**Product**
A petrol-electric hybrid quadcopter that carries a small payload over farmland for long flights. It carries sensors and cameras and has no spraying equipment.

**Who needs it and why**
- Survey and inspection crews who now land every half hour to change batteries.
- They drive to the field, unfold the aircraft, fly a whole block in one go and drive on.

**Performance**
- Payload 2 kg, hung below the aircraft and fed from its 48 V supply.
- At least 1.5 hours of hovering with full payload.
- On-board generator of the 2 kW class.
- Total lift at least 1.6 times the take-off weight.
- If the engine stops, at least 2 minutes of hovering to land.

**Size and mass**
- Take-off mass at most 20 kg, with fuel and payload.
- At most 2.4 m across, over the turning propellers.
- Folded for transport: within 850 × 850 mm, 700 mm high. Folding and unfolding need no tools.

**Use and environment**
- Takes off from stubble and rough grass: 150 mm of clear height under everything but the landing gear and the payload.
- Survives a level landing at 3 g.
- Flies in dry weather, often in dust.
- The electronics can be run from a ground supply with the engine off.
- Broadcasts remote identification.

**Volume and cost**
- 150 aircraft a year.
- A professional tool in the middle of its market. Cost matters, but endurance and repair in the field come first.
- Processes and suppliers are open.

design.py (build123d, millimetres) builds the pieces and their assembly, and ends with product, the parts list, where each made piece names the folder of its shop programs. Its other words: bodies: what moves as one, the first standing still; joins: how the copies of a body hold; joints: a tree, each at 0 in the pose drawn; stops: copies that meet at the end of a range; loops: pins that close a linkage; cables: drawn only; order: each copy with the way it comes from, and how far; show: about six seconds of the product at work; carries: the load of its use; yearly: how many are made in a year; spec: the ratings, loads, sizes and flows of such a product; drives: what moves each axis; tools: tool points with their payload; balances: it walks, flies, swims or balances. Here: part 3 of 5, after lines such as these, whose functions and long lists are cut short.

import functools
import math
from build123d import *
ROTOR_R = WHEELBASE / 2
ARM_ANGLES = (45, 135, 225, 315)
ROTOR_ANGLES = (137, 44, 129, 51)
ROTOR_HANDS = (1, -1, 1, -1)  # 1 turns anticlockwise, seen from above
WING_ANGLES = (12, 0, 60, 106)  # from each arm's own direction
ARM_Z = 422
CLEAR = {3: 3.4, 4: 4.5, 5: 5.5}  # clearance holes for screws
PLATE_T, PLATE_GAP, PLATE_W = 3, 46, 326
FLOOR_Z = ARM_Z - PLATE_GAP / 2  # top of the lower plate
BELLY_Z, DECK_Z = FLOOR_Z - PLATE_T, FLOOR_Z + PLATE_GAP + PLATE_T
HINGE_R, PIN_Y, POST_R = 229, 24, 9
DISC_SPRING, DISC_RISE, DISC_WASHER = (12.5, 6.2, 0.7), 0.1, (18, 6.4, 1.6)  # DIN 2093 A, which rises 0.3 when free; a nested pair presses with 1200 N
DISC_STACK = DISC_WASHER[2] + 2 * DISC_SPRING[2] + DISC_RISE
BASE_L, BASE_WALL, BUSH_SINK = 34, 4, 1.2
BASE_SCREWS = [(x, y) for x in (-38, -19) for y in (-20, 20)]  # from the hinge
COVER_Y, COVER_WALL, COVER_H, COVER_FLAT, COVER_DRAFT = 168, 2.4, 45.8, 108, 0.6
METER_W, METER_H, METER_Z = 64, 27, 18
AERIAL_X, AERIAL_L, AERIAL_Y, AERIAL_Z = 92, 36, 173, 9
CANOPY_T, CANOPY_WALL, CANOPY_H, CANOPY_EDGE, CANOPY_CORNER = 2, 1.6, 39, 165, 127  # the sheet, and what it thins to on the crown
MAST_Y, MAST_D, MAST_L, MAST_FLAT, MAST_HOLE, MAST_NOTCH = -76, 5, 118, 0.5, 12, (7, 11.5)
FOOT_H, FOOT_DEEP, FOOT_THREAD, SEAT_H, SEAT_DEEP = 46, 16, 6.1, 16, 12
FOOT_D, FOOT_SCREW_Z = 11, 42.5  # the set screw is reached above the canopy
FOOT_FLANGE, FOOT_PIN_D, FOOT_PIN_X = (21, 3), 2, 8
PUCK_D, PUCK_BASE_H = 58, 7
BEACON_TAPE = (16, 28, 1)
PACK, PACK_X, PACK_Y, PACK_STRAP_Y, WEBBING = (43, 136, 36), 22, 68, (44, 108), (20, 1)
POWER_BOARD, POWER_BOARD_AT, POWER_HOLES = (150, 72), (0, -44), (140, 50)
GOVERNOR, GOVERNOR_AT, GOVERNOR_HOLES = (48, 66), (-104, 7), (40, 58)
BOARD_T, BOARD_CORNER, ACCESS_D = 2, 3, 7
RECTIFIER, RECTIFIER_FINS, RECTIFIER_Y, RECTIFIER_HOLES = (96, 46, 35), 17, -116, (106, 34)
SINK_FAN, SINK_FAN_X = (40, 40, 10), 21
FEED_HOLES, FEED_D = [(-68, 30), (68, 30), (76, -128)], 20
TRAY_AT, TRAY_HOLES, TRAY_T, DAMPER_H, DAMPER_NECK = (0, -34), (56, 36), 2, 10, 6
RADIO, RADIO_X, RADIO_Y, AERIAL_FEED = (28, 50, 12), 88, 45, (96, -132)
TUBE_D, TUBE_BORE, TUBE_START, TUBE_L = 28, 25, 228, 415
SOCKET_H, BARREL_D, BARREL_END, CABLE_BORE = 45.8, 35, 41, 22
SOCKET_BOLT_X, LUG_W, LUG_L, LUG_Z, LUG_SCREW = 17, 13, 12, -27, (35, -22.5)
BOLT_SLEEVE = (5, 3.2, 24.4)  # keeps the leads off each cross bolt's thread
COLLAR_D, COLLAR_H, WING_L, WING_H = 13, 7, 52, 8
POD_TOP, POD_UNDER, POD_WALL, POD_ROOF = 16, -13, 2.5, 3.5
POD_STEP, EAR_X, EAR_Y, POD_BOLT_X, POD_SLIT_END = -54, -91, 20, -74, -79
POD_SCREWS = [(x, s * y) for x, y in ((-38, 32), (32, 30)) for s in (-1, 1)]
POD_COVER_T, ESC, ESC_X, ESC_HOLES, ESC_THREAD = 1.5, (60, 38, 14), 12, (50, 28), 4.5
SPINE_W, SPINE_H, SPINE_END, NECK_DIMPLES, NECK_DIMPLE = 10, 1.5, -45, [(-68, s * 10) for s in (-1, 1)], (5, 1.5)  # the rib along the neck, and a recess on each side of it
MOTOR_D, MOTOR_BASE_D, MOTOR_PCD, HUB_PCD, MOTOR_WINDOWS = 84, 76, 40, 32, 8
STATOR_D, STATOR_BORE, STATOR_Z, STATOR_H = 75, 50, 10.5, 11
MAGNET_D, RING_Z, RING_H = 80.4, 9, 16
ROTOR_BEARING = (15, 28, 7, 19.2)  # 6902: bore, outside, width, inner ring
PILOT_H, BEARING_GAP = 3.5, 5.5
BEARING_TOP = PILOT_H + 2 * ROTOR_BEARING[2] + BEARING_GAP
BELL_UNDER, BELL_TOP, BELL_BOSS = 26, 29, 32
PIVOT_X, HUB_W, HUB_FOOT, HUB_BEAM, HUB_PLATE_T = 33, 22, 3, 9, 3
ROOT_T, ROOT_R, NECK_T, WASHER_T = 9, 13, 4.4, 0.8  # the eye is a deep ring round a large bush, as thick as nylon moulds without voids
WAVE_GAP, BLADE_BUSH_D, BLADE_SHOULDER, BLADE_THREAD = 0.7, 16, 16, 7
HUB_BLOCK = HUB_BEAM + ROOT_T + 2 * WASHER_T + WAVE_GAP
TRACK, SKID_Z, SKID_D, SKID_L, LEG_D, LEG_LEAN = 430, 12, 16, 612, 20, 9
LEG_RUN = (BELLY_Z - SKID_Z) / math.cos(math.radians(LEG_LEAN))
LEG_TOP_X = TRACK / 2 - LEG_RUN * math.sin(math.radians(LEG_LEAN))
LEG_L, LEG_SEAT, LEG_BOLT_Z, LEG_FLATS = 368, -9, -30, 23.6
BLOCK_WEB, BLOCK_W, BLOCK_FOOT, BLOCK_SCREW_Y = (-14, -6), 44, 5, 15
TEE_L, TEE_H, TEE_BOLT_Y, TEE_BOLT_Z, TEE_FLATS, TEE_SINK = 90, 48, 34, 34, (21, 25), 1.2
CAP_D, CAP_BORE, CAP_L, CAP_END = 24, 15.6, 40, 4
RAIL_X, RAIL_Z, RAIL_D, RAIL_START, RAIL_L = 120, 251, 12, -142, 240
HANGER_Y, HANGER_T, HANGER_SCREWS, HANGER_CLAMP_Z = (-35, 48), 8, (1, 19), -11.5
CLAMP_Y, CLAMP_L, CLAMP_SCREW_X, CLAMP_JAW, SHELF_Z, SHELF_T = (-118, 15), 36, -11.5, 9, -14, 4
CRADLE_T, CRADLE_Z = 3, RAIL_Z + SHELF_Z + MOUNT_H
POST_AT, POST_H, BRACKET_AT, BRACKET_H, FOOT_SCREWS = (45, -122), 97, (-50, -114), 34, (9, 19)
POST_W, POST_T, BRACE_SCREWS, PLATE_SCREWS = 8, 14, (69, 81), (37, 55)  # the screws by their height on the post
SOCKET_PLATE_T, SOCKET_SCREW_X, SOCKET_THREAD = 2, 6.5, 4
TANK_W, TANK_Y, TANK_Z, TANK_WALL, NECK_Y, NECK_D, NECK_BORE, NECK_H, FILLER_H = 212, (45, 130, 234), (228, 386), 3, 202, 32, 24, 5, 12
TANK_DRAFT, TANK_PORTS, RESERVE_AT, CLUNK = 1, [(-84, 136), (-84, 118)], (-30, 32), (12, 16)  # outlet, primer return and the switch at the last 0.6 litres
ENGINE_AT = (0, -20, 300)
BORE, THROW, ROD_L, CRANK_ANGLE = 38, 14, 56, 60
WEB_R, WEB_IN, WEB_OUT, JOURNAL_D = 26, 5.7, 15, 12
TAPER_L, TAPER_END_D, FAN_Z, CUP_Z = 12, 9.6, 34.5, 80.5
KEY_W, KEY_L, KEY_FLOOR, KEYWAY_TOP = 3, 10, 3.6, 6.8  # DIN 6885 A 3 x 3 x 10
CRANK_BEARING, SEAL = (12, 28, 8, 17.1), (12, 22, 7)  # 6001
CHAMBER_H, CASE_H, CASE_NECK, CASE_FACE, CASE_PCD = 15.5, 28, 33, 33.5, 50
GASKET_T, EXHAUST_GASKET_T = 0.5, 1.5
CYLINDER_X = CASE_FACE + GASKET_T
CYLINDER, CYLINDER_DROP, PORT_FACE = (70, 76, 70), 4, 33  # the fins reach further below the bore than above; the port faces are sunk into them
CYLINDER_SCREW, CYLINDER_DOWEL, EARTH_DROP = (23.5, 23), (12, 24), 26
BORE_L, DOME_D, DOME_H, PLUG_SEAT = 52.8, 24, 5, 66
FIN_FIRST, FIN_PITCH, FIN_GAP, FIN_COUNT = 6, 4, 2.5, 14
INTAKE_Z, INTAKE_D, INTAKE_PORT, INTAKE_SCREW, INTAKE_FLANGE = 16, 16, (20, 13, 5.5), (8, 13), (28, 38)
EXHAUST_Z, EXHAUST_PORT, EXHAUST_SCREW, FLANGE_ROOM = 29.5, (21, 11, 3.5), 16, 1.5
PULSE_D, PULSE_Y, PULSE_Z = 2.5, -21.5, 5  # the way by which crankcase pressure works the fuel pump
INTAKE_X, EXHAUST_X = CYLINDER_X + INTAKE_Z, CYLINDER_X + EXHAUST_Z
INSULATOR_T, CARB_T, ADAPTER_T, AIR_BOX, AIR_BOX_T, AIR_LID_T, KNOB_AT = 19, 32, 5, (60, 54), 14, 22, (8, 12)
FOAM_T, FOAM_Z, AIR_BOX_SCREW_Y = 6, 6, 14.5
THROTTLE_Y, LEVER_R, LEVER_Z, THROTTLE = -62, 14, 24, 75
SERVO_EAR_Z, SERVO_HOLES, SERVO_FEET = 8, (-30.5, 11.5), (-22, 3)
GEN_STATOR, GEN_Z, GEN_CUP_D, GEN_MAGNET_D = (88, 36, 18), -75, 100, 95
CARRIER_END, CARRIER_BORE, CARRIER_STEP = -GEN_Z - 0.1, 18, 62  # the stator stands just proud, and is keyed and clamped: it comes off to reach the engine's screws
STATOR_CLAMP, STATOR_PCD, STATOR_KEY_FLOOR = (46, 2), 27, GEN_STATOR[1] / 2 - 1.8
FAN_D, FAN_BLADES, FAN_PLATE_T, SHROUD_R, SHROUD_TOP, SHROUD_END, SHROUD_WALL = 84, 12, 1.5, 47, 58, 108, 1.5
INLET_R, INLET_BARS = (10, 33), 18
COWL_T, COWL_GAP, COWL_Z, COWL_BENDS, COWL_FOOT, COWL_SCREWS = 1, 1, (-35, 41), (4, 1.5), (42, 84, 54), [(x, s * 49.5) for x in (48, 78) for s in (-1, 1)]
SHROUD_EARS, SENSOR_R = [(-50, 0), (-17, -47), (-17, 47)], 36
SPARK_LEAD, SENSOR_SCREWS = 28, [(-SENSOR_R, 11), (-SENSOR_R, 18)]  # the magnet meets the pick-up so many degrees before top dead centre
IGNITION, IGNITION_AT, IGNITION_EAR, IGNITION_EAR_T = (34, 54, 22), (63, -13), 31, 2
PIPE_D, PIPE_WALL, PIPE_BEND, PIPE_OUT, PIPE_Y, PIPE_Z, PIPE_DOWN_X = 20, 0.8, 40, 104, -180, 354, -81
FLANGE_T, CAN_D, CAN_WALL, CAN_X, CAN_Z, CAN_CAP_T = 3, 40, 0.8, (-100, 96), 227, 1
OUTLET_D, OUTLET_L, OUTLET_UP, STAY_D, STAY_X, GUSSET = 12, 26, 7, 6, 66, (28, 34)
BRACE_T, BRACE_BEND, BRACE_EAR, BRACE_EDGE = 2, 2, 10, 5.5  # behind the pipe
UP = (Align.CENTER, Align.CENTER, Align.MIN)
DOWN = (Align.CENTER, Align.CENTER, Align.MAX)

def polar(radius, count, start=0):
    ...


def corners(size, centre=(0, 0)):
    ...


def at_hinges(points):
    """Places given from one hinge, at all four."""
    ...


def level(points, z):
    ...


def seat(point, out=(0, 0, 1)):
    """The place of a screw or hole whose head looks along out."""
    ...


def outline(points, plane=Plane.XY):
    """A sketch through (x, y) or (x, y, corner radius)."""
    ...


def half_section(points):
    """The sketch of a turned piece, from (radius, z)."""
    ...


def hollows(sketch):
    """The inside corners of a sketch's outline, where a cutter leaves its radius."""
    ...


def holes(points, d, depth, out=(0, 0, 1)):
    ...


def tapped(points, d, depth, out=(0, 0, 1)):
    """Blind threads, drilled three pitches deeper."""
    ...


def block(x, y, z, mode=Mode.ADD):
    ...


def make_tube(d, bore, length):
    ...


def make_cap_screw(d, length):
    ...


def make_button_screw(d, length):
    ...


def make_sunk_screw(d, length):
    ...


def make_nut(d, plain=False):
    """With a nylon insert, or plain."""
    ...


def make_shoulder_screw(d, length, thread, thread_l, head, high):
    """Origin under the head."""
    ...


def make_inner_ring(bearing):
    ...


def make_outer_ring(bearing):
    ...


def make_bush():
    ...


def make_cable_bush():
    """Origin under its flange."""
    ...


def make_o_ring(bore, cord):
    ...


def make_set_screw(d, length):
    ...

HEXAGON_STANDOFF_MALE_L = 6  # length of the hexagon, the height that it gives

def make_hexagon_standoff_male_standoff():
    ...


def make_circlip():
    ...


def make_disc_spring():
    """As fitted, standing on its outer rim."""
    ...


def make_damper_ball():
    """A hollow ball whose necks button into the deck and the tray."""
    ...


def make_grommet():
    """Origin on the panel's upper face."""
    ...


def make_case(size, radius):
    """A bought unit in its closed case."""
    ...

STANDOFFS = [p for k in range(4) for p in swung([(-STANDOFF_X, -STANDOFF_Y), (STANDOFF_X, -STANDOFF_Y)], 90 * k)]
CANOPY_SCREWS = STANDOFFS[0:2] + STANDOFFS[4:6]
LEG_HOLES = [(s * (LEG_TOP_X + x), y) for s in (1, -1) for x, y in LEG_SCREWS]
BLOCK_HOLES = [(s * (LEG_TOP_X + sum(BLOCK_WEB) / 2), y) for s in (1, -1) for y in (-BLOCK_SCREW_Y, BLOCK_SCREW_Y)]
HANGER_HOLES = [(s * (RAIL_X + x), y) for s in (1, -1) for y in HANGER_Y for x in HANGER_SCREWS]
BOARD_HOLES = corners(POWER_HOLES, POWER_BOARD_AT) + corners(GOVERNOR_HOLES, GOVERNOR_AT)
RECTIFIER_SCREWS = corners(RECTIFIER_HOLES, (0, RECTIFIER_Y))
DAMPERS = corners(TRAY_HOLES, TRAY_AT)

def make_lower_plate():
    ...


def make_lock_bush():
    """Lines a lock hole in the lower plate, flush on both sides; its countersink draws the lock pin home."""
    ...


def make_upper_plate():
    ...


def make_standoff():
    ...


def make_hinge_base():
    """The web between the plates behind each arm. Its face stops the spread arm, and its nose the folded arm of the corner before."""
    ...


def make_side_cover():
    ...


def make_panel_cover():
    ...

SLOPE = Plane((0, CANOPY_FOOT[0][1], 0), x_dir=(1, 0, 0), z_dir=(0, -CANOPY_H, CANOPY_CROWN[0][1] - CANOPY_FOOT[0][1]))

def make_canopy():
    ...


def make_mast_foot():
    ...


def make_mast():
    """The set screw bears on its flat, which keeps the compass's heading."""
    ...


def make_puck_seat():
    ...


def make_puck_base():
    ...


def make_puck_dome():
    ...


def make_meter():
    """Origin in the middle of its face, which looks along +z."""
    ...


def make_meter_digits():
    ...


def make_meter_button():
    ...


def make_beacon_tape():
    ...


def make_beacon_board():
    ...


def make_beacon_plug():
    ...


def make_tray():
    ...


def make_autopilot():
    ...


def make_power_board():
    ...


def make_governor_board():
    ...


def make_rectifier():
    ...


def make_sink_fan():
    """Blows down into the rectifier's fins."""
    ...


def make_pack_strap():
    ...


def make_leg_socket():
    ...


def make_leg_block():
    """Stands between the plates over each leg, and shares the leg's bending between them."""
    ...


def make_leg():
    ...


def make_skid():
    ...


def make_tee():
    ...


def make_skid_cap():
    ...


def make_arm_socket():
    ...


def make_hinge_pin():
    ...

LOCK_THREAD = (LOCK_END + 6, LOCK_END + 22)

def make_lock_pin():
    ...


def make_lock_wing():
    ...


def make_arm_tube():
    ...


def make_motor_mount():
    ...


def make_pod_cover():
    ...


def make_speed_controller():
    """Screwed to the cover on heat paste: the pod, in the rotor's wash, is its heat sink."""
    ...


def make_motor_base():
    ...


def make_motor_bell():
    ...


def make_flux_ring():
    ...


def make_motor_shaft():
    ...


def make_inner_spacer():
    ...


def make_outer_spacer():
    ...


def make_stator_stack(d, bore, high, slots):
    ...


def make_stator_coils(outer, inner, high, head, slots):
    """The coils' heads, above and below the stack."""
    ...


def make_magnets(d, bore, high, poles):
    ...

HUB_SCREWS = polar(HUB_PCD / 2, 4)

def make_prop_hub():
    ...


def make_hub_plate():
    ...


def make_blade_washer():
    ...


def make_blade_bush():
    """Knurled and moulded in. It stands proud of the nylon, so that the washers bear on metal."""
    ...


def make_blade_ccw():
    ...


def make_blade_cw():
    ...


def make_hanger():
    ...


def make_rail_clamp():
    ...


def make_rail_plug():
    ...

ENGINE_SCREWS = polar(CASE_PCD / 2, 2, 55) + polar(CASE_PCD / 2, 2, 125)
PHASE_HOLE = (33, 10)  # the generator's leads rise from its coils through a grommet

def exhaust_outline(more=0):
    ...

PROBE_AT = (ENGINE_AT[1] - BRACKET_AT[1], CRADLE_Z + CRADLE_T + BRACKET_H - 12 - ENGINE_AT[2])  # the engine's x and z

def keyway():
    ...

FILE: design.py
def make_fan_plate():
    with BuildPart() as plate:
        with BuildSketch() as plan:
            Circle(SHROUD_R)
            with Locations(*SHROUD_EARS):
                Circle(5)
            Rectangle(2 * SHROUD_R, 2 * SHROUD_W, align=(Align.MIN, Align.CENTER))
            fillet(hollows(plan), 3)
            with Locations((CASE_FACE, 0)):
                Rectangle(100, 100, align=(Align.MIN, Align.CENTER), mode=Mode.SUBTRACT)
        extrude(amount=FAN_PLATE_T)
        holes([(0, 0, FAN_PLATE_T)], 36.4, FAN_PLATE_T)
        holes(level(ENGINE_SCREWS, FAN_PLATE_T), CLEAR[4], FAN_PLATE_T)
        holes(level(SHROUD_EARS + SENSOR_SCREWS, FAN_PLATE_T), 3.2, FAN_PLATE_T)
    return plate.part


def make_hall_sensor():
    """x and y as on the fan plate."""
    with BuildPart() as sensor:
        with Locations((-SENSOR_R, 0)):
            add(make_case((8, 14, 3.8), 1.5))
        with BuildSketch(), Locations((-SENSOR_R, SENSOR_SCREWS[1][1] / 2)):
            SlotCenterToCenter(SENSOR_SCREWS[1][1], 7, rotation=90)
        extrude(amount=1.5)
        holes(level(SENSOR_SCREWS, 1.5), 3.2, 1.5)
    return sensor.part


def make_ignition_unit():
    with BuildPart() as ignition:
        add(make_case(IGNITION, 3))
        with BuildSketch():
            SlotCenterToCenter(2 * IGNITION_EAR, 10, rotation=90)
        extrude(amount=IGNITION_EAR_T)
        holes([(0, s * IGNITION_EAR, IGNITION_EAR_T) for s in (-1, 1)], CLEAR[3], IGNITION_EAR_T)
    return ignition.part


COWL_NOSE, COWL_SIDE, COWL_SOLE = CYLINDER_X + CYLINDER[2] + COWL_GAP, CYLINDER[1] / 2 + COWL_GAP, CRADLE_Z + CRADLE_T - ENGINE_AT[2]
COWL_PLUG_HOLE = 21


def cowl_openings(side):
    """In the engine's x and z: on the exhaust's side (1) or the intake's (-1)."""
    with BuildSketch() as openings:
        if side > 0:
            with Locations(Pos(EXHAUST_X, 0) * Rot(0, 0, 90)):
                add(exhaust_outline(FLANGE_ROOM))
            with Locations((CYLINDER_X, -EARTH_DROP)):
                RectangleRounded(15, 9, 2)
        else:
            with Locations((INTAKE_X - 5, 0)):
                RectangleRounded(INTAKE_FLANGE[0] + 2 * FLANGE_ROOM + 10, INTAKE_FLANGE[1] + 2 * FLANGE_ROOM, 7)
            with Locations(PROBE_AT):
                Circle(3)
    return openings.sketch


def make_cowl():
    """Stands on the cradle close round the cylinder: it holds the fan's air in the fins, and the head's heat off the shroud and the socket."""
    t, (low, top), (corner, r), (start, end, reach) = COWL_T, COWL_Z, COWL_BENDS, COWL_FOOT
    inner, outer = ([(CYLINDER_X, -COWL_SIDE - d), (COWL_NOSE + d, -COWL_SIDE - d, corner + d), (COWL_NOSE + d, COWL_SIDE + d, corner + d), (CYLINDER_X, COWL_SIDE + d)] for d in (0, t))
    foot = [(COWL_SIDE, low), (COWL_SIDE, COWL_SOLE, r + t), (reach, COWL_SOLE), (reach, COWL_SOLE + t), (COWL_SIDE + t, COWL_SOLE + t, r), (COWL_SIDE + t, low)]
    with BuildPart() as cowl:
        extrude(outline(inner + outer[::-1], Plane.XY.offset(low)), top - low, dir=(0, 0, 1))
        for s in (-1, 1):
            extrude(outline([(s * p[0], *p[1:]) for p in foot], Plane.YZ.offset(start)), end - start, dir=(1, 0, 0))
            extrude(Plane.XZ * cowl_openings(s), reach, dir=(0, s, 0), mode=Mode.SUBTRACT)
        holes([(COWL_NOSE + t, 0, 0)], COWL_PLUG_HOLE, t, (1, 0, 0))
        holes(level(COWL_SCREWS, COWL_SOLE + t), CLEAR[3], t)
    return cowl.part


SHROUD_Z, SKIRT_Z, SHROUD_W = CASE_H + FAN_PLATE_T, 37, 42
SOCKET_AT = (ENGINE_AT[1] - POST_AT[1] + POST_T / 2 + SOCKET_PLATE_T, 29, COWL_SOLE + sum(PLATE_SCREWS) / 2)
SHROUD_SCREW = (ENGINE_AT[1] - POST_AT[1], CRADLE_Z + CRADLE_T + POST_H - 6 - ENGINE_AT[2])


def shroud_solid(inset):
    with BuildPart() as hood:
        with BuildSketch(Plane.XY.offset(SHROUD_Z - inset)) as plan:
            Circle(SHROUD_R - inset)
            with Locations((SHROUD_END / 2, 0)):
                RectangleRounded(SHROUD_END - 2 * inset, 2 * (SHROUD_W - inset), 7 - inset)
            fillet(hollows(plan), 20 + inset)
        extrude(amount=SHROUD_TOP - SHROUD_Z)
        fillet(hood.edges().group_by(Axis.Z)[-1], 5 - inset)
    return hood.part


def make_shroud():
    outside, inside = shroud_solid(0), shroud_solid(SHROUD_WALL)
    x, z = SHROUD_SCREW
    with BuildPart() as shroud:
        add(outside)
        block((SHROUD_END, SHROUD_END + 3), (-27, 24), (37, 39.5))  # ribs across the nose
        block((SHROUD_END, SHROUD_END + 2), (10, 32), (48, 50))
        add(inside, mode=Mode.SUBTRACT)
        block((CASE_FACE, SHROUD_END + 1), (-60, 60), (0, SKIRT_Z), Mode.SUBTRACT)  # ends above the fins, lapped over the cowl
        with Locations(*level(SHROUD_EARS, SHROUD_Z)):
            Cylinder(4.2, 12, align=UP)
        holes(level(SHROUD_EARS, SHROUD_Z), 2.3, 10, (0, 0, -1))
        with Locations(seat((x, POST_AT[0], z), (0, 1, 0))):
            Cylinder(3.5, 11, align=DOWN)
        holes([(x, POST_AT[0], z)], 2.3, 10, (0, 1, 0))
        with BuildSketch(Plane.XY.offset(SHROUD_TOP)):  # the air inlet, barred against fingers
            Circle(INLET_R[1])
            Circle(INLET_R[0], mode=Mode.SUBTRACT)
            with PolarLocations(INLET_R[1] / 2, INLET_BARS):
                Rectangle(INLET_R[1] + 2, 1.6, mode=Mode.SUBTRACT)
            Circle(INLET_R[0] - 2)
        extrude(amount=-4, mode=Mode.SUBTRACT)
        block((-SENSOR_R - 2, 2 - SENSOR_R), (-SHROUD_R, -20), (SHROUD_Z, SHROUD_Z + 4), Mode.SUBTRACT)  # for the pick-up's lead
    return shroud.part


def carrier_profile():
    """z from the middle of the engine, downward; the flange stands on the cradle."""
    foot, seat_r, stack = ENGINE_AT[2] - CRADLE_Z - CRADLE_T, GEN_STATOR[1] / 2 - 0.02, -GEN_Z - GEN_STATOR[2]
    return [(18.02, CASE_H), (30.5, CASE_H), (31, CASE_H + 0.5), (31, foot), (20, foot), (20, stack), (seat_r, stack), (seat_r, CARRIER_END - 0.5), (seat_r - 0.5, CARRIER_END),
            (CARRIER_BORE / 2, CARRIER_END), (CARRIER_BORE / 2, CARRIER_STEP), (15, CARRIER_STEP), (15, CASE_NECK + 0.5), (18.02, CASE_NECK + 0.5)]


STATOR_SCREWS = polar(STATOR_PCD / 2, 3, 60)
STATOR_KEY = Plane((STATOR_KEY_FLOOR, 0, -GEN_Z - GEN_STATOR[2] / 2 + 1), x_dir=(0, 0, 1), z_dir=(1, 0, 0))


def make_stator_carrier():
    with BuildPart() as carrier:
        revolve(half_section(carrier_profile()), Axis.Z)
        holes(level(ENGINE_SCREWS, CASE_H), CLEAR[4], ENGINE_AT[2] - CRADLE_Z - CRADLE_T - CASE_H, (0, 0, -1))
        tapped(level(STATOR_SCREWS, CARRIER_END), 3, 7)
        with BuildSketch(STATOR_KEY):
            SlotOverall(KEY_L, KEY_W)
        extrude(amount=KEY_W, mode=Mode.SUBTRACT)
    return carrier.part


def make_generator_stack():
    with BuildPart() as stack:
        add(make_stator_stack(*GEN_STATOR, 18))
        block((0, STATOR_KEY_FLOOR + KEY_W + 0.2), (-KEY_W / 2, KEY_W / 2), (0, GEN_STATOR[2]), Mode.SUBTRACT)
    return stack.part


def make_stator_clamp():
    d, t = STATOR_CLAMP
    with BuildPart() as clamp:
        add(make_tube(d, CARRIER_BORE, t))
        holes(level(STATOR_SCREWS, t), CLEAR[3], t)
    return clamp.part


def cup_profile():
    r, bore, lip = GEN_CUP_D / 2, GEN_MAGNET_D / 2, -GEN_Z - GEN_STATOR[2] - 2 - CUP_Z
    return [(JOURNAL_D / 2, 0), (bore, 0), (bore, lip), (r - 0.4, lip), (r, lip + 0.4), (r, 2), (r - 1, 3), (13, 3), (11, 5), (11, TAPER_L), (TAPER_END_D / 2, TAPER_L)]


def make_generator_cup():
    with BuildPart() as cup:
        revolve(half_section(cup_profile()), Axis.Z)
        holes(level(polar(31, 6), 3), 22, 3)
        keyway()
    return cup.part


def make_seal():
    r, outer, wide = SEAL[0] / 2, SEAL[1] / 2, SEAL[2]
    with BuildPart() as seal:
        revolve(half_section([(r + 1.5, 0), (outer - 0.4, 0), (outer, 0.7), (outer, wide - 0.7), (outer - 0.4, wide), (outer - 1.3, wide), (outer - 1.4, 2), (r + 2.1, 2), (r + 2.5, wide - 1), (r + 1.6, wide - 0.4), (r, 5), (r + 1.4, 2)]), Axis.Z)
    return seal.part


def make_spark_plug():
    with BuildPart() as plug:
        revolve(half_section([(0, -8.2), (5, -8.2), (5, 0), (7, 0), (7, 8), (4.8, 12), (4.8, 27), (2, 27), (2, 34), (0, 34)]), Axis.Z)
        with BuildSketch(Plane.XY.offset(4.5)):
            RegularPolygon(7, 6, major_radius=False)
        extrude(amount=5)
    return plug.part


def make_plug_cap():
    with BuildPart() as cap:
        revolve(half_section([(4.8, 16), (8.5, 16), (11, 24), (11, 39, 4), (0, 39), (0, 34), (2, 34), (2, 27), (4.8, 27)]), Axis.Z)
        extrude(outline([(5, -9.5), (21, -4, 2), (21, 4, 2), (5, 9.5)], Plane.XY.offset(27)), 10, dir=(0, 0, 1))  # the wedge that the lead leaves by
    return cap.part


# The intake's pieces lie along z, away from the cylinder; x runs along the cylinder, y along the crank
INTAKE_SCREWS = [(s * INTAKE_SCREW[0], -s * INTAKE_SCREW[1]) for s in (-1, 1)]
AIR_BOX_SCREWS = [(0, s * AIR_BOX_SCREW_Y) for s in (-1, 1)]
NIPPLES, NIPPLE_L = [(-10, 24), (2, 26)], 10  # fuel in, and back from the primer


def intake_plate(thick, engine_side=True):
    """Between carburettor and cylinder, the round bore is opened out to the port, and the pump's pulse has its hole."""
    with BuildPart() as plate:
        with BuildSketch():
            RectangleRounded(*INTAKE_FLANGE, 6)
            if engine_side:
                RectangleRounded(*INTAKE_PORT, rotation=90, mode=Mode.SUBTRACT)
        extrude(amount=thick)
        holes([(0, 0, thick)], INTAKE_D, thick)
        holes(level(INTAKE_SCREWS, thick), CLEAR[4], thick)
        if engine_side:
            holes([(PULSE_Z - INTAKE_Z, 0, thick)], PULSE_D, thick)
    return plate.part


def make_insulator():
    return intake_plate(INSULATOR_T - 2 * GASKET_T)


def make_intake_gasket():
    return intake_plate(GASKET_T)


def make_intake_adapter():
    """The long screws bear on it, so that they clamp no nylon; the air box has screws of its own."""
    with BuildPart() as adapter:
        add(intake_plate(ADAPTER_T, engine_side=False))
        holes(level(AIR_BOX_SCREWS, ADAPTER_T), 4, ADAPTER_T)
    return adapter.part


SPINDLE_Z = -THROTTLE_Y - PORT_FACE - INSULATOR_T


def make_carburettor():
    with BuildPart() as body:
        with BuildSketch():
            RectangleRounded(30, 38, 3)
        extrude(amount=CARB_T)
        for s in (-1, 1):  # metering and pump covers
            block((s * 15, s * 18), (-17, 17), (1.5, CARB_T - 1.5))
        with Locations(*[seat((18, y, z), (1, 0, 0)) for y, z in corners((26, 21), (0, CARB_T / 2))]):
            Cylinder(2.4, 1.8, align=UP)
        with Locations(seat((18, 0, CARB_T / 2), (1, 0, 0))):
            Cylinder(9.5, 1.5, align=UP)
        extrude(outline([(-17, 6), (-24, CARB_T / 2 + 4, 3), (-17, CARB_T - 3)], Plane.YZ.offset(15)), 3, dir=(1, 0, 0))  # the near cover's pointed lobe
        with Locations(*[seat((-18, y, z), (-1, 0, 0)) for y, z in NIPPLES]):
            Cylinder(1.8, NIPPLE_L, align=UP)
            with Locations((0, 0, NIPPLE_L)):
                Cone(2.2, 1.8, 3, align=DOWN)
        holes([(0, 0, CARB_T)], INTAKE_D, CARB_T)
        holes(level(INTAKE_SCREWS, CARB_T), CLEAR[4], CARB_T)
        holes([(PULSE_Z - INTAKE_Z, 0, 0)], PULSE_D, 3, (0, 0, -1))
        holes([(0, 19, SPINDLE_Z)], 4.1, 32, (0, 1, 0))
    return body.part


def make_primer():
    with BuildPart() as bulb:
        revolve(half_section([(0, 0), (7.5, 0), (7.5, 10, 7), (0, 10)]), Axis.Z)
    return bulb.part


def make_throttle():
    """The carburettor's spindle with butterfly and lever; z along the spindle, the lever along x."""
    with BuildPart() as throttle:
        with Locations((0, 0, -12.8)):
            Cylinder(2, LEVER_Z + 12.8, align=UP)
        with Locations(Rot(0, 0, THROTTLE / 2 + 15) * Rot(0, 90, 0)):
            Cylinder(INTAKE_D / 2 - 0.2, 0.8)
        with BuildSketch(Plane.XY.offset(LEVER_Z)):
            with Locations((LEVER_R / 2, 0)):
                SlotCenterToCenter(LEVER_R, 8)
        extrude(amount=-4.8)
        holes([(LEVER_R, 0, LEVER_Z)], 3, 4.8)
    return throttle.part


def make_air_box():
    with BuildPart() as box:
        with BuildSketch():
            with Locations((2, 2)):
                RectangleRounded(*AIR_BOX, 9)
        extrude(amount=AIR_BOX_T)
        offset(amount=-2, openings=box.faces().sort_by(Axis.Z)[-1])
        with BuildSketch(), Locations((2, 2)):  # the ledge that the filter lies on
            RectangleRounded(AIR_BOX[0] - 2, AIR_BOX[1] - 2, 8)
            RectangleRounded(AIR_BOX[0] - 9, AIR_BOX[1] - 9, 4.5, mode=Mode.SUBTRACT)
        extrude(amount=FOAM_Z)
        with Locations((*KNOB_AT, 0)):
            Cylinder(4.5, AIR_BOX_T + AIR_LID_T - 2, align=UP)
        holes([(*KNOB_AT, AIR_BOX_T + AIR_LID_T - 2)], 5, 6)  # takes a brass insert
        holes([(*KNOB_AT, AIR_BOX_T + AIR_LID_T - 2)], 4.4, 12)
        holes([(0, 0, 2)], INTAKE_D, 2)
        holes(level(AIR_BOX_SCREWS, 2), CLEAR[4], 2)
        holes(level(INTAKE_SCREWS, 2), 7.6, 2)
    return box.part


def make_air_lid():
    with BuildPart() as lid:
        with BuildSketch():
            with Locations((2, 2)):
                RectangleRounded(*AIR_BOX, 9)
        extrude(amount=AIR_LID_T)
        chamfer(lid.edges().group_by(Axis.Z)[-1], 3)
        with BuildSketch():
            with Locations((2, 2)):
                RectangleRounded(AIR_BOX[0] - 4, AIR_BOX[1] - 4, 7)
        extrude(amount=AIR_LID_T - 2, mode=Mode.SUBTRACT)
        with BuildSketch():  # the lip that sits in the box
            with Locations((2, 2)):
                RectangleRounded(AIR_BOX[0] - 4.4, AIR_BOX[1] - 4.4, 6.8)
                RectangleRounded(AIR_BOX[0] - 7, AIR_BOX[1] - 7, 5.5, mode=Mode.SUBTRACT)
        extrude(amount=2.5, both=True)
        with BuildSketch(Plane.XY.offset(0.5)):
            with Locations((2, 2)):
                RectangleRounded(AIR_BOX[0] - 2, AIR_BOX[1] - 2, 8)
                RectangleRounded(AIR_BOX[0] - 7, AIR_BOX[1] - 7, 5.5, mode=Mode.SUBTRACT)
        extrude(amount=2)
        for z in (5, 11):  # ribs on the near side
            block((1 + AIR_BOX[0] / 2, 3 + AIR_BOX[0] / 2), (-15, 19), (z, z + 2))
        for y in (-12, -3, 6, 15):  # air comes in on the far side
            block((-AIR_BOX[0] / 2, 6 - AIR_BOX[0] / 2), (y - 2.5, y + 2.5), (6, 16), Mode.SUBTRACT)
        holes([(*KNOB_AT, AIR_LID_T)], CLEAR[4], 2)
    return lid.part


def make_filter_foam():
    with BuildPart() as foam:
        with BuildSketch():
            with Locations((2, 2)):
                RectangleRounded(AIR_BOX[0] - 4, AIR_BOX[1] - 4, 7)
        extrude(amount=FOAM_T)
        holes([(*KNOB_AT, FOAM_T)], 9, FOAM_T)
    return foam.part


def make_thumb_screw():
    with BuildPart() as screw:
        revolve(half_section([(0, -10), (2, -10), (2, 0), (5, 0), (5, 2), (8, 2), (8, 7, 1.5), (0, 7)]), Axis.Z)
    return screw.part


def make_servo():
    """Origin on the output, at the underside of the ears."""
    with BuildPart() as servo:
        block((-27, 8), (-7.5, 7.5), (-19, 8))
        block((SERVO_HOLES[0] - 3, SERVO_HOLES[1] + 3), (-7.5, 7.5), (0, 2.5))
        holes([(x, 0, 2.5) for x in SERVO_HOLES], 3.2, 2.5)
        holes([(0, 0, 8)], 6.1, 4)
    return servo.part


def make_servo_horn():
    """With the output shaft; z as on the servo."""
    top = LEVER_Z - SERVO_EAR_Z
    with BuildPart() as horn:
        with Locations((0, 0, 4)):
            Cylinder(3, top - 4, align=UP)
        with BuildSketch(Plane.XY.offset(top)):
            with Locations((LEVER_R / 2, 0)):
                SlotCenterToCenter(LEVER_R, 9)
        extrude(amount=-4.8)
        holes([(LEVER_R, 0, top)], 3, 4.8)
    return horn.part


SERVO_STAND = ENGINE_AT[2] + SERVO_EAR_Z - CRADLE_Z - CRADLE_T


def make_servo_bracket():
    with BuildPart() as bracket:
        block((SERVO_HOLES[0] - 4, SERVO_HOLES[1] + 4), (-6, 6), (0, SERVO_STAND))
        block((-27.2, 8.2), (-6, 6), (SERVO_STAND - 21, SERVO_STAND), Mode.SUBTRACT)
        block((-27.2, 8.2), (-6, 6), (11, SERVO_STAND - 25), Mode.SUBTRACT)
        holes([(x, 0, SERVO_STAND) for x in SERVO_HOLES], 2.3, 9)
        holes([(x, 0, 0) for x in SERVO_FEET], 2.3, 9, (0, 0, -1))
    return bracket.part


def make_throttle_link():
    with BuildPart() as link:
        with Locations((0, 0, 0), (INTAKE_X, 0, 0)):
            Cylinder(4, 3.7, align=UP)
        block((0, INTAKE_X), (-2, 2), (0.6, 3.7))
        holes([(0, 0, 3.7), (INTAKE_X, 0, 3.7)], 4.25, 3.7)
    return link.part


def make_power_socket():
    """XT90, with its mouth along +z."""
    with BuildPart() as socket:
        extrude(outline([(-10, -12.5, 1), (10, -12.5, 1), (10, 12.5, 4), (-10, 12.5, 4)]), 12, dir=(0, 0, 1))
        holes([(0, s * 5.5, 12) for s in (-1, 1)], 4.5, 9)
        holes([(s * SOCKET_SCREW_X, 0, 0) for s in (-1, 1)], 3, SOCKET_THREAD, (0, 0, -1))
    return socket.part


# ======== Exhaust, where it stands on the aircraft
PIPE_START = (PORT_FACE + EXHAUST_GASKET_T + 1, ENGINE_AT[1] - EXHAUST_X, ENGINE_AT[2])
PIPE_CORNERS = [PIPE_START, (PIPE_OUT, *PIPE_START[1:]), (PIPE_OUT, PIPE_Y, PIPE_Z), (PIPE_DOWN_X, PIPE_Y, PIPE_Z), (PIPE_DOWN_X, PIPE_Y, CAN_Z + 14)]
CAN_L, CAN_BORE = CAN_X[1] - CAN_X[0] - 2 * CAN_CAP_T, CAN_D - 2 * CAN_WALL
STAY_L = PIPE_Z - PIPE_D / 2 - CAN_Z - CAN_D / 2


def make_exhaust_pipe():
    with BuildPart() as pipe:
        with BuildLine():
            FilletPolyline(*PIPE_CORNERS, radius=PIPE_BEND)
        with BuildSketch(Plane(PIPE_START, z_dir=(1, 0, 0))):
            Circle(PIPE_D / 2)
            Circle(PIPE_D / 2 - PIPE_WALL, mode=Mode.SUBTRACT)
        sweep()
    return pipe.part


def exhaust_plate(thick):
    with BuildPart() as flange:
        extrude(exhaust_outline(), thick, dir=(0, 0, 1))
        holes([(0, 0, thick)], PIPE_D + 0.2, thick)
        holes([(s * EXHAUST_SCREW, 0, thick) for s in (-1, 1)], CLEAR[5], thick)
    return flange.part


def make_exhaust_flange():
    return exhaust_plate(FLANGE_T)


def make_exhaust_gasket():
    return exhaust_plate(EXHAUST_GASKET_T)


def make_muffler_can():
    """Along z; the pipe comes in from +x."""
    with BuildPart() as can:
        add(make_tube(CAN_D, CAN_BORE, CAN_L))
        holes([(CAN_D / 2, 0, PIPE_DOWN_X - CAN_X[0] - CAN_CAP_T)], PIPE_D, CAN_D / 2, (1, 0, 0))
    return can.part


def make_muffler_cap():
    return make_tube(CAN_D, 0, CAN_CAP_T)


def make_outlet_cap():
    with BuildPart() as cap:
        Cylinder(CAN_D / 2, CAN_CAP_T, align=UP)
        holes([(OUTLET_UP, 0, CAN_CAP_T)], OUTLET_D + 0.2, CAN_CAP_T)
    return cap.part


def make_baffle():
    with BuildPart() as baffle:
        Cylinder(CAN_BORE / 2 - 0.1, CAN_CAP_T, align=UP)
        holes(level(polar(11, 8), CAN_CAP_T), 6, CAN_CAP_T)
    return baffle.part


def make_outlet():
    return make_tube(OUTLET_D, OUTLET_D - 2 * PIPE_WALL, OUTLET_L)


def make_stay():
    return make_tube(STAY_D, STAY_D - 2, STAY_L)


BRACE_REACH, BRACE_HOLES = POST_AT[1] - POST_T / 2 - PIPE_Y, [CRADLE_Z + CRADLE_T + y - PIPE_Z for y in BRACE_SCREWS]
BRACE_KNEE, BRACE_SPAN = BRACE_REACH - BRACE_T - BRACE_BEND, (BRACE_HOLES[0] - BRACE_EDGE, BRACE_HOLES[1] + BRACE_EDGE)


def brace_web():
    low, high = BRACE_SPAN
    with BuildSketch() as web:
        add(outline([(0, -5), (BRACE_KNEE - 5, low, 4), (BRACE_KNEE, low), (BRACE_KNEE, high), (BRACE_KNEE - 5, high, 4), (0, 7)]))
        Circle(PIPE_D / 2, mode=Mode.SUBTRACT)
    return web.sketch


def make_pipe_brace():
    """Ties the pipe's top run back to the post. Origin on the pipe's axis; x runs to the post, y up."""
    t, r, x, end, (low, high) = BRACE_T, BRACE_BEND, BRACE_REACH, -BRACE_EAR - BRACE_EDGE, BRACE_SPAN
    with BuildPart() as brace:
        extrude(brace_web(), t, dir=(0, 0, 1))
        extrude(outline([(BRACE_KNEE - 1, 0), (x - t, 0, r), (x - t, end), (x, end), (x, t, r + t), (BRACE_KNEE - 1, t)], Plane.XZ.offset(-low)), high - low, dir=(0, 1, 0))
        holes([(x, y, -BRACE_EAR) for y in BRACE_HOLES], CLEAR[4], t, (1, 0, 0))
    return brace.part


def make_gusset():
    with BuildPart() as gusset:
        extrude(outline([(0, 0), (GUSSET[0], 0), (GUSSET[0], 2), (2, GUSSET[1]), (0, GUSSET[1])]), CAN_CAP_T, dir=(0, 0, 1))
    return gusset.part


# ======== Where the pieces stand
FLIP = Rot(180, 0, 0)
ALONG_X, ALONG_Y = Rot(0, 90, 0), Rot(-90, 0, 0)  # turn a piece's z to +x, to +y


def each(frames, *places):
    return [frame * place for frame in frames for place in places]


def on(points, z, turn=Location()):
    return [Pos(x, y, z) * turn for x, y in points]


def copies(piece, places):
    return [place * piece for place in places]


ARMS = [Rot(0, 0, a) * Pos(0, 0, ARM_Z) for a in ARM_ANGLES]
HINGES, PODS = each(ARMS, Pos(HINGE_R, 0, 0)), each(ARMS, Pos(ROTOR_R, 0, 0))
MOTORS = each(PODS, Pos(0, 0, POD_TOP))
ROTORS = [motor * Rot(0, 0, turn - a) for motor, turn, a in zip(MOTORS, ROTOR_ANGLES, ARM_ANGLES)]
HUBS = each(ROTORS, Pos(0, 0, BELL_BOSS))
PIVOTS = each(HUBS, *[Rot(0, 0, a) * Pos(PIVOT_X, 0, 0) for a in (0, 180)])
BLADES = {hand: [p * Pos(0, 0, HUB_BEAM + WASHER_T + ROOT_T / 2) for i, p in enumerate(PIVOTS) if ROTOR_HANDS[i // 2] == hand] for hand in (1, -1)}
LOCKS = [hinge * Pos(0, PIN_Y, DECK_Z - ARM_Z) * Rot(0, 0, a) for hinge, a in zip(HINGES, WING_ANGLES)]
BEARING_SEATS = (Pos(0, 0, BEARING_TOP - ROTOR_BEARING[2]), Pos(0, 0, PILOT_H))
LEGS = [Rot(0, 0, a) * Pos(TRACK / 2, 0, SKID_Z) * Rot(0, -LEG_LEAN, 0) for a in (0, 180)]
LEG_TOPS = each(LEGS, Pos(0, 0, LEG_RUN))

LEG_BLOCKS = [Rot(0, 0, a) * Pos(LEG_TOP_X, 0, FLOOR_Z) for a in (0, 180)]
TEE_BOLTS = [(y, 0, TEE_FLATS[0] / 2) for y in (-TEE_BOLT_Y, TEE_BOLT_Y)] + [(0, TEE_BOLT_Z, TEE_FLATS[1] / 2)]
on_rails = lambda places, long: [Pos(0, y, RAIL_Z) * Rot(0, 0, a) * Pos(RAIL_X, long / 2, 0) * Rot(90, 0, 0) for a in (0, 180) for y in places]
HANGERS, CLAMPS = on_rails(HANGER_Y, HANGER_T), on_rails(CLAMP_Y, CLAMP_L)
RAILS = [Pos(s * RAIL_X, RAIL_START, RAIL_Z) * ALONG_Y for s in (1, -1)]
CRADLE_TOP = CRADLE_Z + CRADLE_T
ENGINE = Pos(ENGINE_AT) * Rot(0, 0, -90)
HALVES = [ENGINE, ENGINE * FLIP]
CRANK = ENGINE * Rot(0, 0, CRANK_ANGLE)
ROD_ANGLE = -math.degrees(math.asin(THROW * math.sin(math.radians(CRANK_ANGLE)) / ROD_L))
ROD = CRANK * Pos(THROW, 0, 0) * Rot(0, 0, ROD_ANGLE - CRANK_ANGLE)
WRIST = ROD * Pos(ROD_L, 0, 0) * Rot(0, 0, -ROD_ANGLE)
BARREL = ENGINE * Pos(CYLINDER_X, 0, 0) * ALONG_X
INTAKE = ENGINE * Pos(INTAKE_X, -PORT_FACE, 0) * Rot(90, 0, 0)
CARB = INTAKE * Pos(0, 0, INSULATOR_T)
AIR = CARB * Pos(0, 0, CARB_T + ADAPTER_T)
IDLE = Rot(0, 0, -90 - THROTTLE / 2)
SERVO = ENGINE * Pos(0, THROTTLE_Y, SERVO_EAR_Z)
SPINDLE = ENGINE * Pos(INTAKE_X, THROTTLE_Y, 0) * IDLE
LINK = SERVO * IDLE * Pos(LEVER_R, 0, LEVER_Z - SERVO_EAR_Z) * IDLE.inverse()
EXHAUST = Pos(PORT_FACE + EXHAUST_GASKET_T, *PIPE_START[1:]) * ALONG_X
can_at = lambda x: Pos(x, PIPE_Y, CAN_Z) * Rot(0, 0, 180) * Rot(0, -90, 0)  # z along the muffler, x up
METER = Pos(0, -COVER_Y - 4, FLOOR_Z + METER_Z) * Rot(90, 0, 0)
BEACON = Pos(0, 0, DECK_Z) * SLOPE.location * Pos(-30, 29, BEACON_TAPE[2])
MAST_Z = DECK_Z + FOOT_H - FOOT_DEEP
PUCK_Z = MAST_Z + MAST_L - SEAT_DEEP + SEAT_H
TRAY_Z = DECK_Z + DAMPER_H
BOARD_Z = FLOOR_Z + HEXAGON_STANDOFF_MALE_L
on_tank = lambda x, z: Pos(0, TANK_Y[0], TANK_Z[0] + z) * Rot(0, 0, -TANK_DRAFT) * Pos(x, 0, 0) * Rot(90, 0, 0)  # on the left half of its near wall
FUEL_PORTS, CARB_PORTS = [on_tank(*p) for p in TANK_PORTS], [CARB * seat((-18, y, z), (-1, 0, 0)) for y, z in NIPPLES]
HOSE_ENDS = each(FUEL_PORTS, Pos(0, 0, 3)) + CARB_PORTS
PICK_UP = Pos(0, 112, TANK_Z[0] + TANK_WALL + CLUNK[0] / 2) * Rot(90, 0, 0)
EARTH = BARREL * Plane((EARTH_DROP, CYLINDER[1] / 2, FIN_FIRST / 2), x_dir=(0, 0, -1), z_dir=(0, 1, 0)).location
POST = Pos(POST_AT[0], POST_AT[1] + POST_T / 2, CRADLE_TOP) * Rot(90, 0, 0)
SOCKET = ENGINE * Plane(SOCKET_AT, x_dir=(0, 1, 0), z_dir=(1, 0, 0)).location
UNDER_HINGES = on(at_hinges([(0, -PIN_Y)]), BELLY_Z, FLIP)
PLUG_CAP = BARREL * Pos(0, 0, PLUG_SEAT) * Rot(0, 0, -115)
PAD_H = BELLY_Z - TANK_Z[1] + 4
PROBE = Pos(BRACKET_AT[0] - 8, BRACKET_AT[1], CRADLE_TOP + BRACKET_H - 12) * ALONG_X

if __name__ == "__main__":
    assembly = Compound(children=[
        Pos(0, 0, BELLY_Z) * make_lower_plate(),  # Lower plate-1
        *copies(make_lock_bush(), on(at_hinges([(0, PIN_Y)]), BELLY_Z)),  # Lock bush
        Pos(0, 0, DECK_Z - PLATE_T) * make_upper_plate(),  # Upper plate-1
        *copies(make_standoff(), on(STANDOFFS, FLOOR_Z)),  # Standoff
        *copies(make_hinge_base(), each(HINGES, Pos(0, 0, -PLATE_GAP / 2))),  # Hinge base
        *copies(make_button_screw(3, 10), on(at_hinges(BASE_SCREWS) + STANDOFFS, BELLY_Z, FLIP)),  # Belly screw
        *copies(make_sunk_screw(3, 10), on(at_hinges(BASE_SCREWS), DECK_Z)),  # Hinge base screw
        *copies(make_button_screw(3, 10), on([p for p in STANDOFFS if p not in CANOPY_SCREWS], DECK_Z)),  # Deck screw
        Pos(0, 0, FLOOR_Z) * make_panel_cover(),  # Panel cover-1
        *copies(make_side_cover(), [Rot(0, 0, a) * Pos(0, 0, FLOOR_Z) for a in (90, 180, 270)]),  # Side cover
        METER * make_meter(),  # Voltmeter-1
        METER * make_meter_digits(),  # Voltmeter window-1
        METER * make_meter_button(),  # Voltmeter button-1
        *copies(make_tube(3, 0, AERIAL_L), [seat((s * AERIAL_X, -AERIAL_Y, FLOOR_Z + AERIAL_Z), (s, 0, 0)) for s in (1, -1)]),  # Aerial
        Pos(0, 0, DECK_Z) * make_canopy(),  # Canopy-1
        *copies(make_cap_screw(3, 12), on(CANOPY_SCREWS, DECK_Z + CANOPY_T)),  # Canopy screw
        BEACON * make_beacon_tape(),  # Beacon tape-1
        BEACON * make_beacon_board(),  # Beacon board-1
        BEACON * make_beacon_plug(),  # Beacon plug-1
        Pos(0, MAST_Y, DECK_Z) * make_mast_foot(),  # Mast foot-1
        Pos(0, MAST_Y, DECK_Z - PLATE_T) * FLIP * make_button_screw(4, 8),  # Mast screw-1
        Pos(FOOT_PIN_X, MAST_Y, DECK_Z - PLATE_T) * make_tube(FOOT_PIN_D, 0, 6),  # Mast dowel-1
        Pos(0, MAST_Y, MAST_Z) * make_mast(),  # Mast-1
        seat((MAST_D / 2 - MAST_FLAT + 4, MAST_Y, DECK_Z + FOOT_SCREW_Z), (1, 0, 0)) * make_set_screw(3, 4),  # Mast set screw-1
        Pos(0, MAST_Y, PUCK_Z - SEAT_H) * make_puck_seat(),  # Puck seat-1
        Pos(0, MAST_Y, PUCK_Z) * make_puck_base(),  # Puck base-1
        Pos(0, MAST_Y, PUCK_Z + PUCK_BASE_H) * make_puck_dome(),  # Puck dome-1
        *copies(make_damper_ball(), on(DAMPERS, DECK_Z)),  # Tray mount rubber
        Pos(*TRAY_AT, TRAY_Z) * make_tray(),  # Tray-1
        Pos(*TRAY_AT, TRAY_Z + TRAY_T) * make_autopilot(),  # Autopilot-1
        Pos(-RADIO_X, RADIO_Y, DECK_Z) * make_case(RADIO, 3),  # Receiver-1
        Pos(RADIO_X, RADIO_Y, DECK_Z) * make_case(RADIO, 3),  # Telemetry radio-1
        *copies(make_hexagon_standoff_male_standoff(), on(BOARD_HOLES, FLOOR_Z)),  # Board spacer
        Pos(*POWER_BOARD_AT, BOARD_Z) * make_power_board(),  # Power board-1
        Pos(*GOVERNOR_AT, BOARD_Z) * make_governor_board(),  # Governor board-1
        *copies(make_button_screw(3, 5), on(BOARD_HOLES, BOARD_Z + BOARD_T)),  # Board screw
        *copies(make_nut(3, plain=True), on(BOARD_HOLES, BELLY_Z, FLIP)),  # Board nut
        Pos(0, RECTIFIER_Y, FLOOR_Z) * make_rectifier(),  # Rectifier-1
        *copies(make_sink_fan(), on([(s * SINK_FAN_X, RECTIFIER_Y) for s in (1, -1)], FLOOR_Z + RECTIFIER[2])),  # Rectifier fan
        *copies(make_button_screw(3, 8), on(RECTIFIER_SCREWS, BELLY_Z, FLIP)),  # Rectifier screw
        *copies(make_case(PACK, 3), on([(s * PACK_X, PACK_Y) for s in (1, -1)], FLOOR_Z)),  # Buffer pack
        *copies(make_pack_strap(), on([(0, y) for y in PACK_STRAP_Y], FLOOR_Z)),  # Pack strap
        *copies(make_grommet(), on(FEED_HOLES, FLOOR_Z) + on([PHASE_HOLE], CRADLE_TOP)),  # Grommet
        *copies(make_arm_socket(), HINGES),  # Arm socket
        *copies(make_bush(), each(HINGES, *[Pos(0, -PIN_Y, 0) * turn * Pos(0, 0, PLATE_GAP / 2 - 1) for turn in (Pos(), FLIP)])),  # Hinge bush
        *copies(make_hinge_pin(), on(at_hinges([(0, -PIN_Y)]), DECK_Z)),  # Hinge pin
        *copies(make_tube(*DISC_WASHER), UNDER_HINGES),  # Hinge plate washer
        *copies(make_disc_spring(), each(UNDER_HINGES, *[Pos(0, 0, DISC_WASHER[2] + n * DISC_SPRING[2]) for n in (0, 1)])),  # Hinge disc spring
        *copies(make_tube(10, 5.3, 1), each(UNDER_HINGES, Pos(0, 0, DISC_STACK))),  # Hinge washer
        *copies(make_nut(5), each(UNDER_HINGES, Pos(0, 0, DISC_STACK + 1))),  # Hinge nut
        *copies(make_lock_pin(), LOCKS),  # Lock pin
        *copies(make_o_ring(4.5, 1), each(LOCKS, Pos(0, 0, LOCK_THREAD[1] + 1))),  # Lock ring
        *copies(make_lock_wing(), each(LOCKS, Pos(0, 0, COLLAR_H))),  # Lock wing
        *copies(make_arm_tube(), each(ARMS, Pos(TUBE_START, 0, 0) * ALONG_X)),  # Arm tube
        *copies(make_cable_bush(), each(ARMS, seat((TUBE_START, 0, 0), (1, 0, 0)), seat((TUBE_START + TUBE_L, 0, 0), (-1, 0, 0)))),  # Cable bush
        *copies(make_cable_bush(), each(HINGES, seat((-POST_R - BUSH_SINK, 0, 0), (1, 0, 0)))),  # Hinge base bush
        *copies(make_tube(*BOLT_SLEEVE), each(ARMS, seat((HINGE_R + SOCKET_BOLT_X, -BOLT_SLEEVE[2] / 2, 0), (0, 1, 0)), Pos(ROTOR_R + POD_BOLT_X, 0, -BOLT_SLEEVE[2] / 2))),  # Bolt sleeve
        *copies(make_cap_screw(3, 40), each(HINGES, seat((SOCKET_BOLT_X, BARREL_D / 2 - 1, 0), (0, 1, 0)))),  # Socket bolt
        *copies(make_nut(3), each(HINGES, seat((SOCKET_BOLT_X, 1 - BARREL_D / 2, 0), (0, -1, 0)))),  # Socket nut
        *copies(make_cap_screw(3, 12), each(HINGES, seat((LUG_SCREW[0], LUG_W / 2 - 0.5, LUG_SCREW[1]), (0, 1, 0)))),  # Socket clamp screw
        *copies(make_motor_mount(), PODS),  # Motor mount
        *copies(make_cap_screw(3, 40), each(PODS, Pos(POD_BOLT_X, 0, POD_TOP + SPINE_H))),  # Mount bolt
        *copies(make_nut(3), each(PODS, Pos(POD_BOLT_X, 0, -POD_TOP) * FLIP)),  # Mount nut
        *copies(make_cap_screw(3, 25), each(PODS, *on([(EAR_X, -EAR_Y), (EAR_X, EAR_Y)], POD_TOP))),  # Mount clamp screw
        *copies(make_pod_cover(), each(PODS, Pos(0, 0, POD_UNDER - POD_COVER_T))),  # Pod cover
        *copies(make_button_screw(3, 8), each(PODS, *on(POD_SCREWS, POD_UNDER - POD_COVER_T, FLIP))),  # Pod screw
        *copies(make_speed_controller(), each(PODS, Pos(ESC_X, 0, POD_UNDER))),  # Speed controller
        *copies(make_button_screw(3, 5), each(PODS, *on(corners(ESC_HOLES, (ESC_X, 0)), POD_UNDER - POD_COVER_T, FLIP))),  # Controller screw
        *copies(make_motor_base(), MOTORS),  # Motor base
        *copies(make_cap_screw(4, 10), each(MOTORS, *on(polar(MOTOR_PCD / 2, 4, 45), -POD_ROOF, FLIP))),  # Motor screw
        *copies(make_stator_stack(STATOR_D, STATOR_BORE, STATOR_H, 36), each(MOTORS, Pos(0, 0, STATOR_Z))),  # Stator stack
        *copies(make_stator_coils(36.3, 28, STATOR_H, 3.8, 36), each(MOTORS, Pos(0, 0, STATOR_Z))),  # Stator coils
        *copies(make_outer_ring(ROTOR_BEARING), each(MOTORS, *BEARING_SEATS)),  # Motor bearing outer
        *copies(make_inner_ring(ROTOR_BEARING), each(ROTORS, *BEARING_SEATS)),  # Motor bearing inner
        *copies(make_outer_spacer(), each(MOTORS, Pos(0, 0, PILOT_H + ROTOR_BEARING[2]))),  # Outer spacer
        *copies(make_inner_spacer(), each(ROTORS, Pos(0, 0, PILOT_H + ROTOR_BEARING[2]))),  # Inner spacer
        *copies(make_motor_shaft(), ROTORS),  # Motor shaft
        *copies(make_circlip(), each(ROTORS, Pos(0, 0, PILOT_H - 1))),  # Motor circlip
        *copies(make_motor_bell(), ROTORS),  # Motor bell
        *copies(make_flux_ring(), each(ROTORS, Pos(0, 0, RING_Z))),  # Flux ring
        *copies(make_magnets(MAGNET_D - 0.06, STATOR_D + 1, STATOR_H + 2, 42), each(ROTORS, Pos(0, 0, STATOR_Z - 1))),  # Rotor magnets
        *copies(make_prop_hub(), HUBS),  # Propeller hub
        *copies(make_hub_plate(), each(HUBS, Pos(0, 0, HUB_BLOCK))),  # Hub plate
        *copies(make_cap_screw(3, 8), each(HUBS, *on(HUB_SCREWS[1::2], HUB_FOOT))),  # Hub foot screw
        *copies(make_button_screw(3, 30), each(HUBS, *on(HUB_SCREWS[::2], HUB_BLOCK + HUB_PLATE_T))),  # Hub plate screw
        *copies(make_blade_washer(), each(PIVOTS, Pos(0, 0, HUB_BEAM), Pos(0, 0, HUB_BLOCK - WAVE_GAP - WASHER_T))),  # Blade washer
        *copies(make_tube(12, 6.4, 0.5), each(PIVOTS, Pos(0, 0, HUB_BLOCK - WAVE_GAP))),  # Wave washer
        *copies(make_blade_bush(), each(PIVOTS, Pos(0, 0, HUB_BEAM + WASHER_T + ROOT_T / 2))),  # Blade bush
        *copies(make_blade_ccw(), BLADES[1]),  # Blade CCW
        *copies(make_blade_cw(), BLADES[-1]),  # Blade CW
        *copies(make_shoulder_screw(6, BLADE_SHOULDER, 5, BLADE_THREAD, 10, 2.8), each(PIVOTS, Pos(0, 0, HUB_BLOCK + HUB_PLATE_T))),  # Blade bolt
        *copies(make_leg_socket(), LEG_TOPS),  # Leg socket
        *copies(make_leg_block(), LEG_BLOCKS),  # Leg block
        *copies(make_cap_screw(4, 14), on(LEG_HOLES, FLOOR_Z + BLOCK_FOOT)),  # Leg socket screw
        *copies(make_button_screw(4, 10), on(BLOCK_HOLES, DECK_Z)),  # Leg block screw
        *copies(make_leg(), each(LEG_TOPS, Pos(0, 0, LEG_SEAT - LEG_L))),  # Leg
        *copies(make_cap_screw(4, 30), each(LEG_TOPS, seat((0, LEG_FLATS / 2, LEG_BOLT_Z), (0, 1, 0)))),  # Leg bolt
        *copies(make_nut(4), each(LEG_TOPS, seat((0, -LEG_FLATS / 2, LEG_BOLT_Z), (0, -1, 0)))),  # Leg nut
        *copies(make_tee(), LEGS),  # Tee
        *copies(make_skid(), each(LEGS, Pos(0, -SKID_L / 2, 0) * ALONG_Y)),  # Skid
        *copies(make_button_screw(3, 25), each(LEGS, *[seat((x - TEE_SINK, y, z), (1, 0, 0)) for y, z, x in TEE_BOLTS[:2]])),  # Skid bolt
        *copies(make_button_screw(3, 30), each(LEGS, *[seat((x, y, z), (1, 0, 0)) for y, z, x in TEE_BOLTS[2:]])),  # Tee bolt
        *copies(make_nut(3), each(LEGS, *[seat((-x, y, z), (-1, 0, 0)) for y, z, x in TEE_BOLTS])),  # Tee nut
        *copies(make_skid_cap(), each(LEGS, *[seat((0, s * (SKID_L / 2 + CAP_END), 0), (0, -s, 0)) for s in (1, -1)])),  # Skid cap
        *copies(make_hanger(), HANGERS),  # Hanger
        *copies(make_button_screw(4, 10), on(HANGER_HOLES, FLOOR_Z)),  # Hanger screw
        *copies(make_cap_screw(3, 16), each(HANGERS, seat((-8, HANGER_CLAMP_Z, HANGER_T / 2), (-1, 0, 0)))),  # Hanger clamp screw
        *copies(make_tube(RAIL_D, RAIL_D - 2, RAIL_L), RAILS),  # Rail
        *copies(make_rail_plug(), each(RAILS, FLIP, Pos(0, 0, RAIL_L))),  # Rail plug
        *copies(make_rail_clamp(), CLAMPS),  # Rail clamp
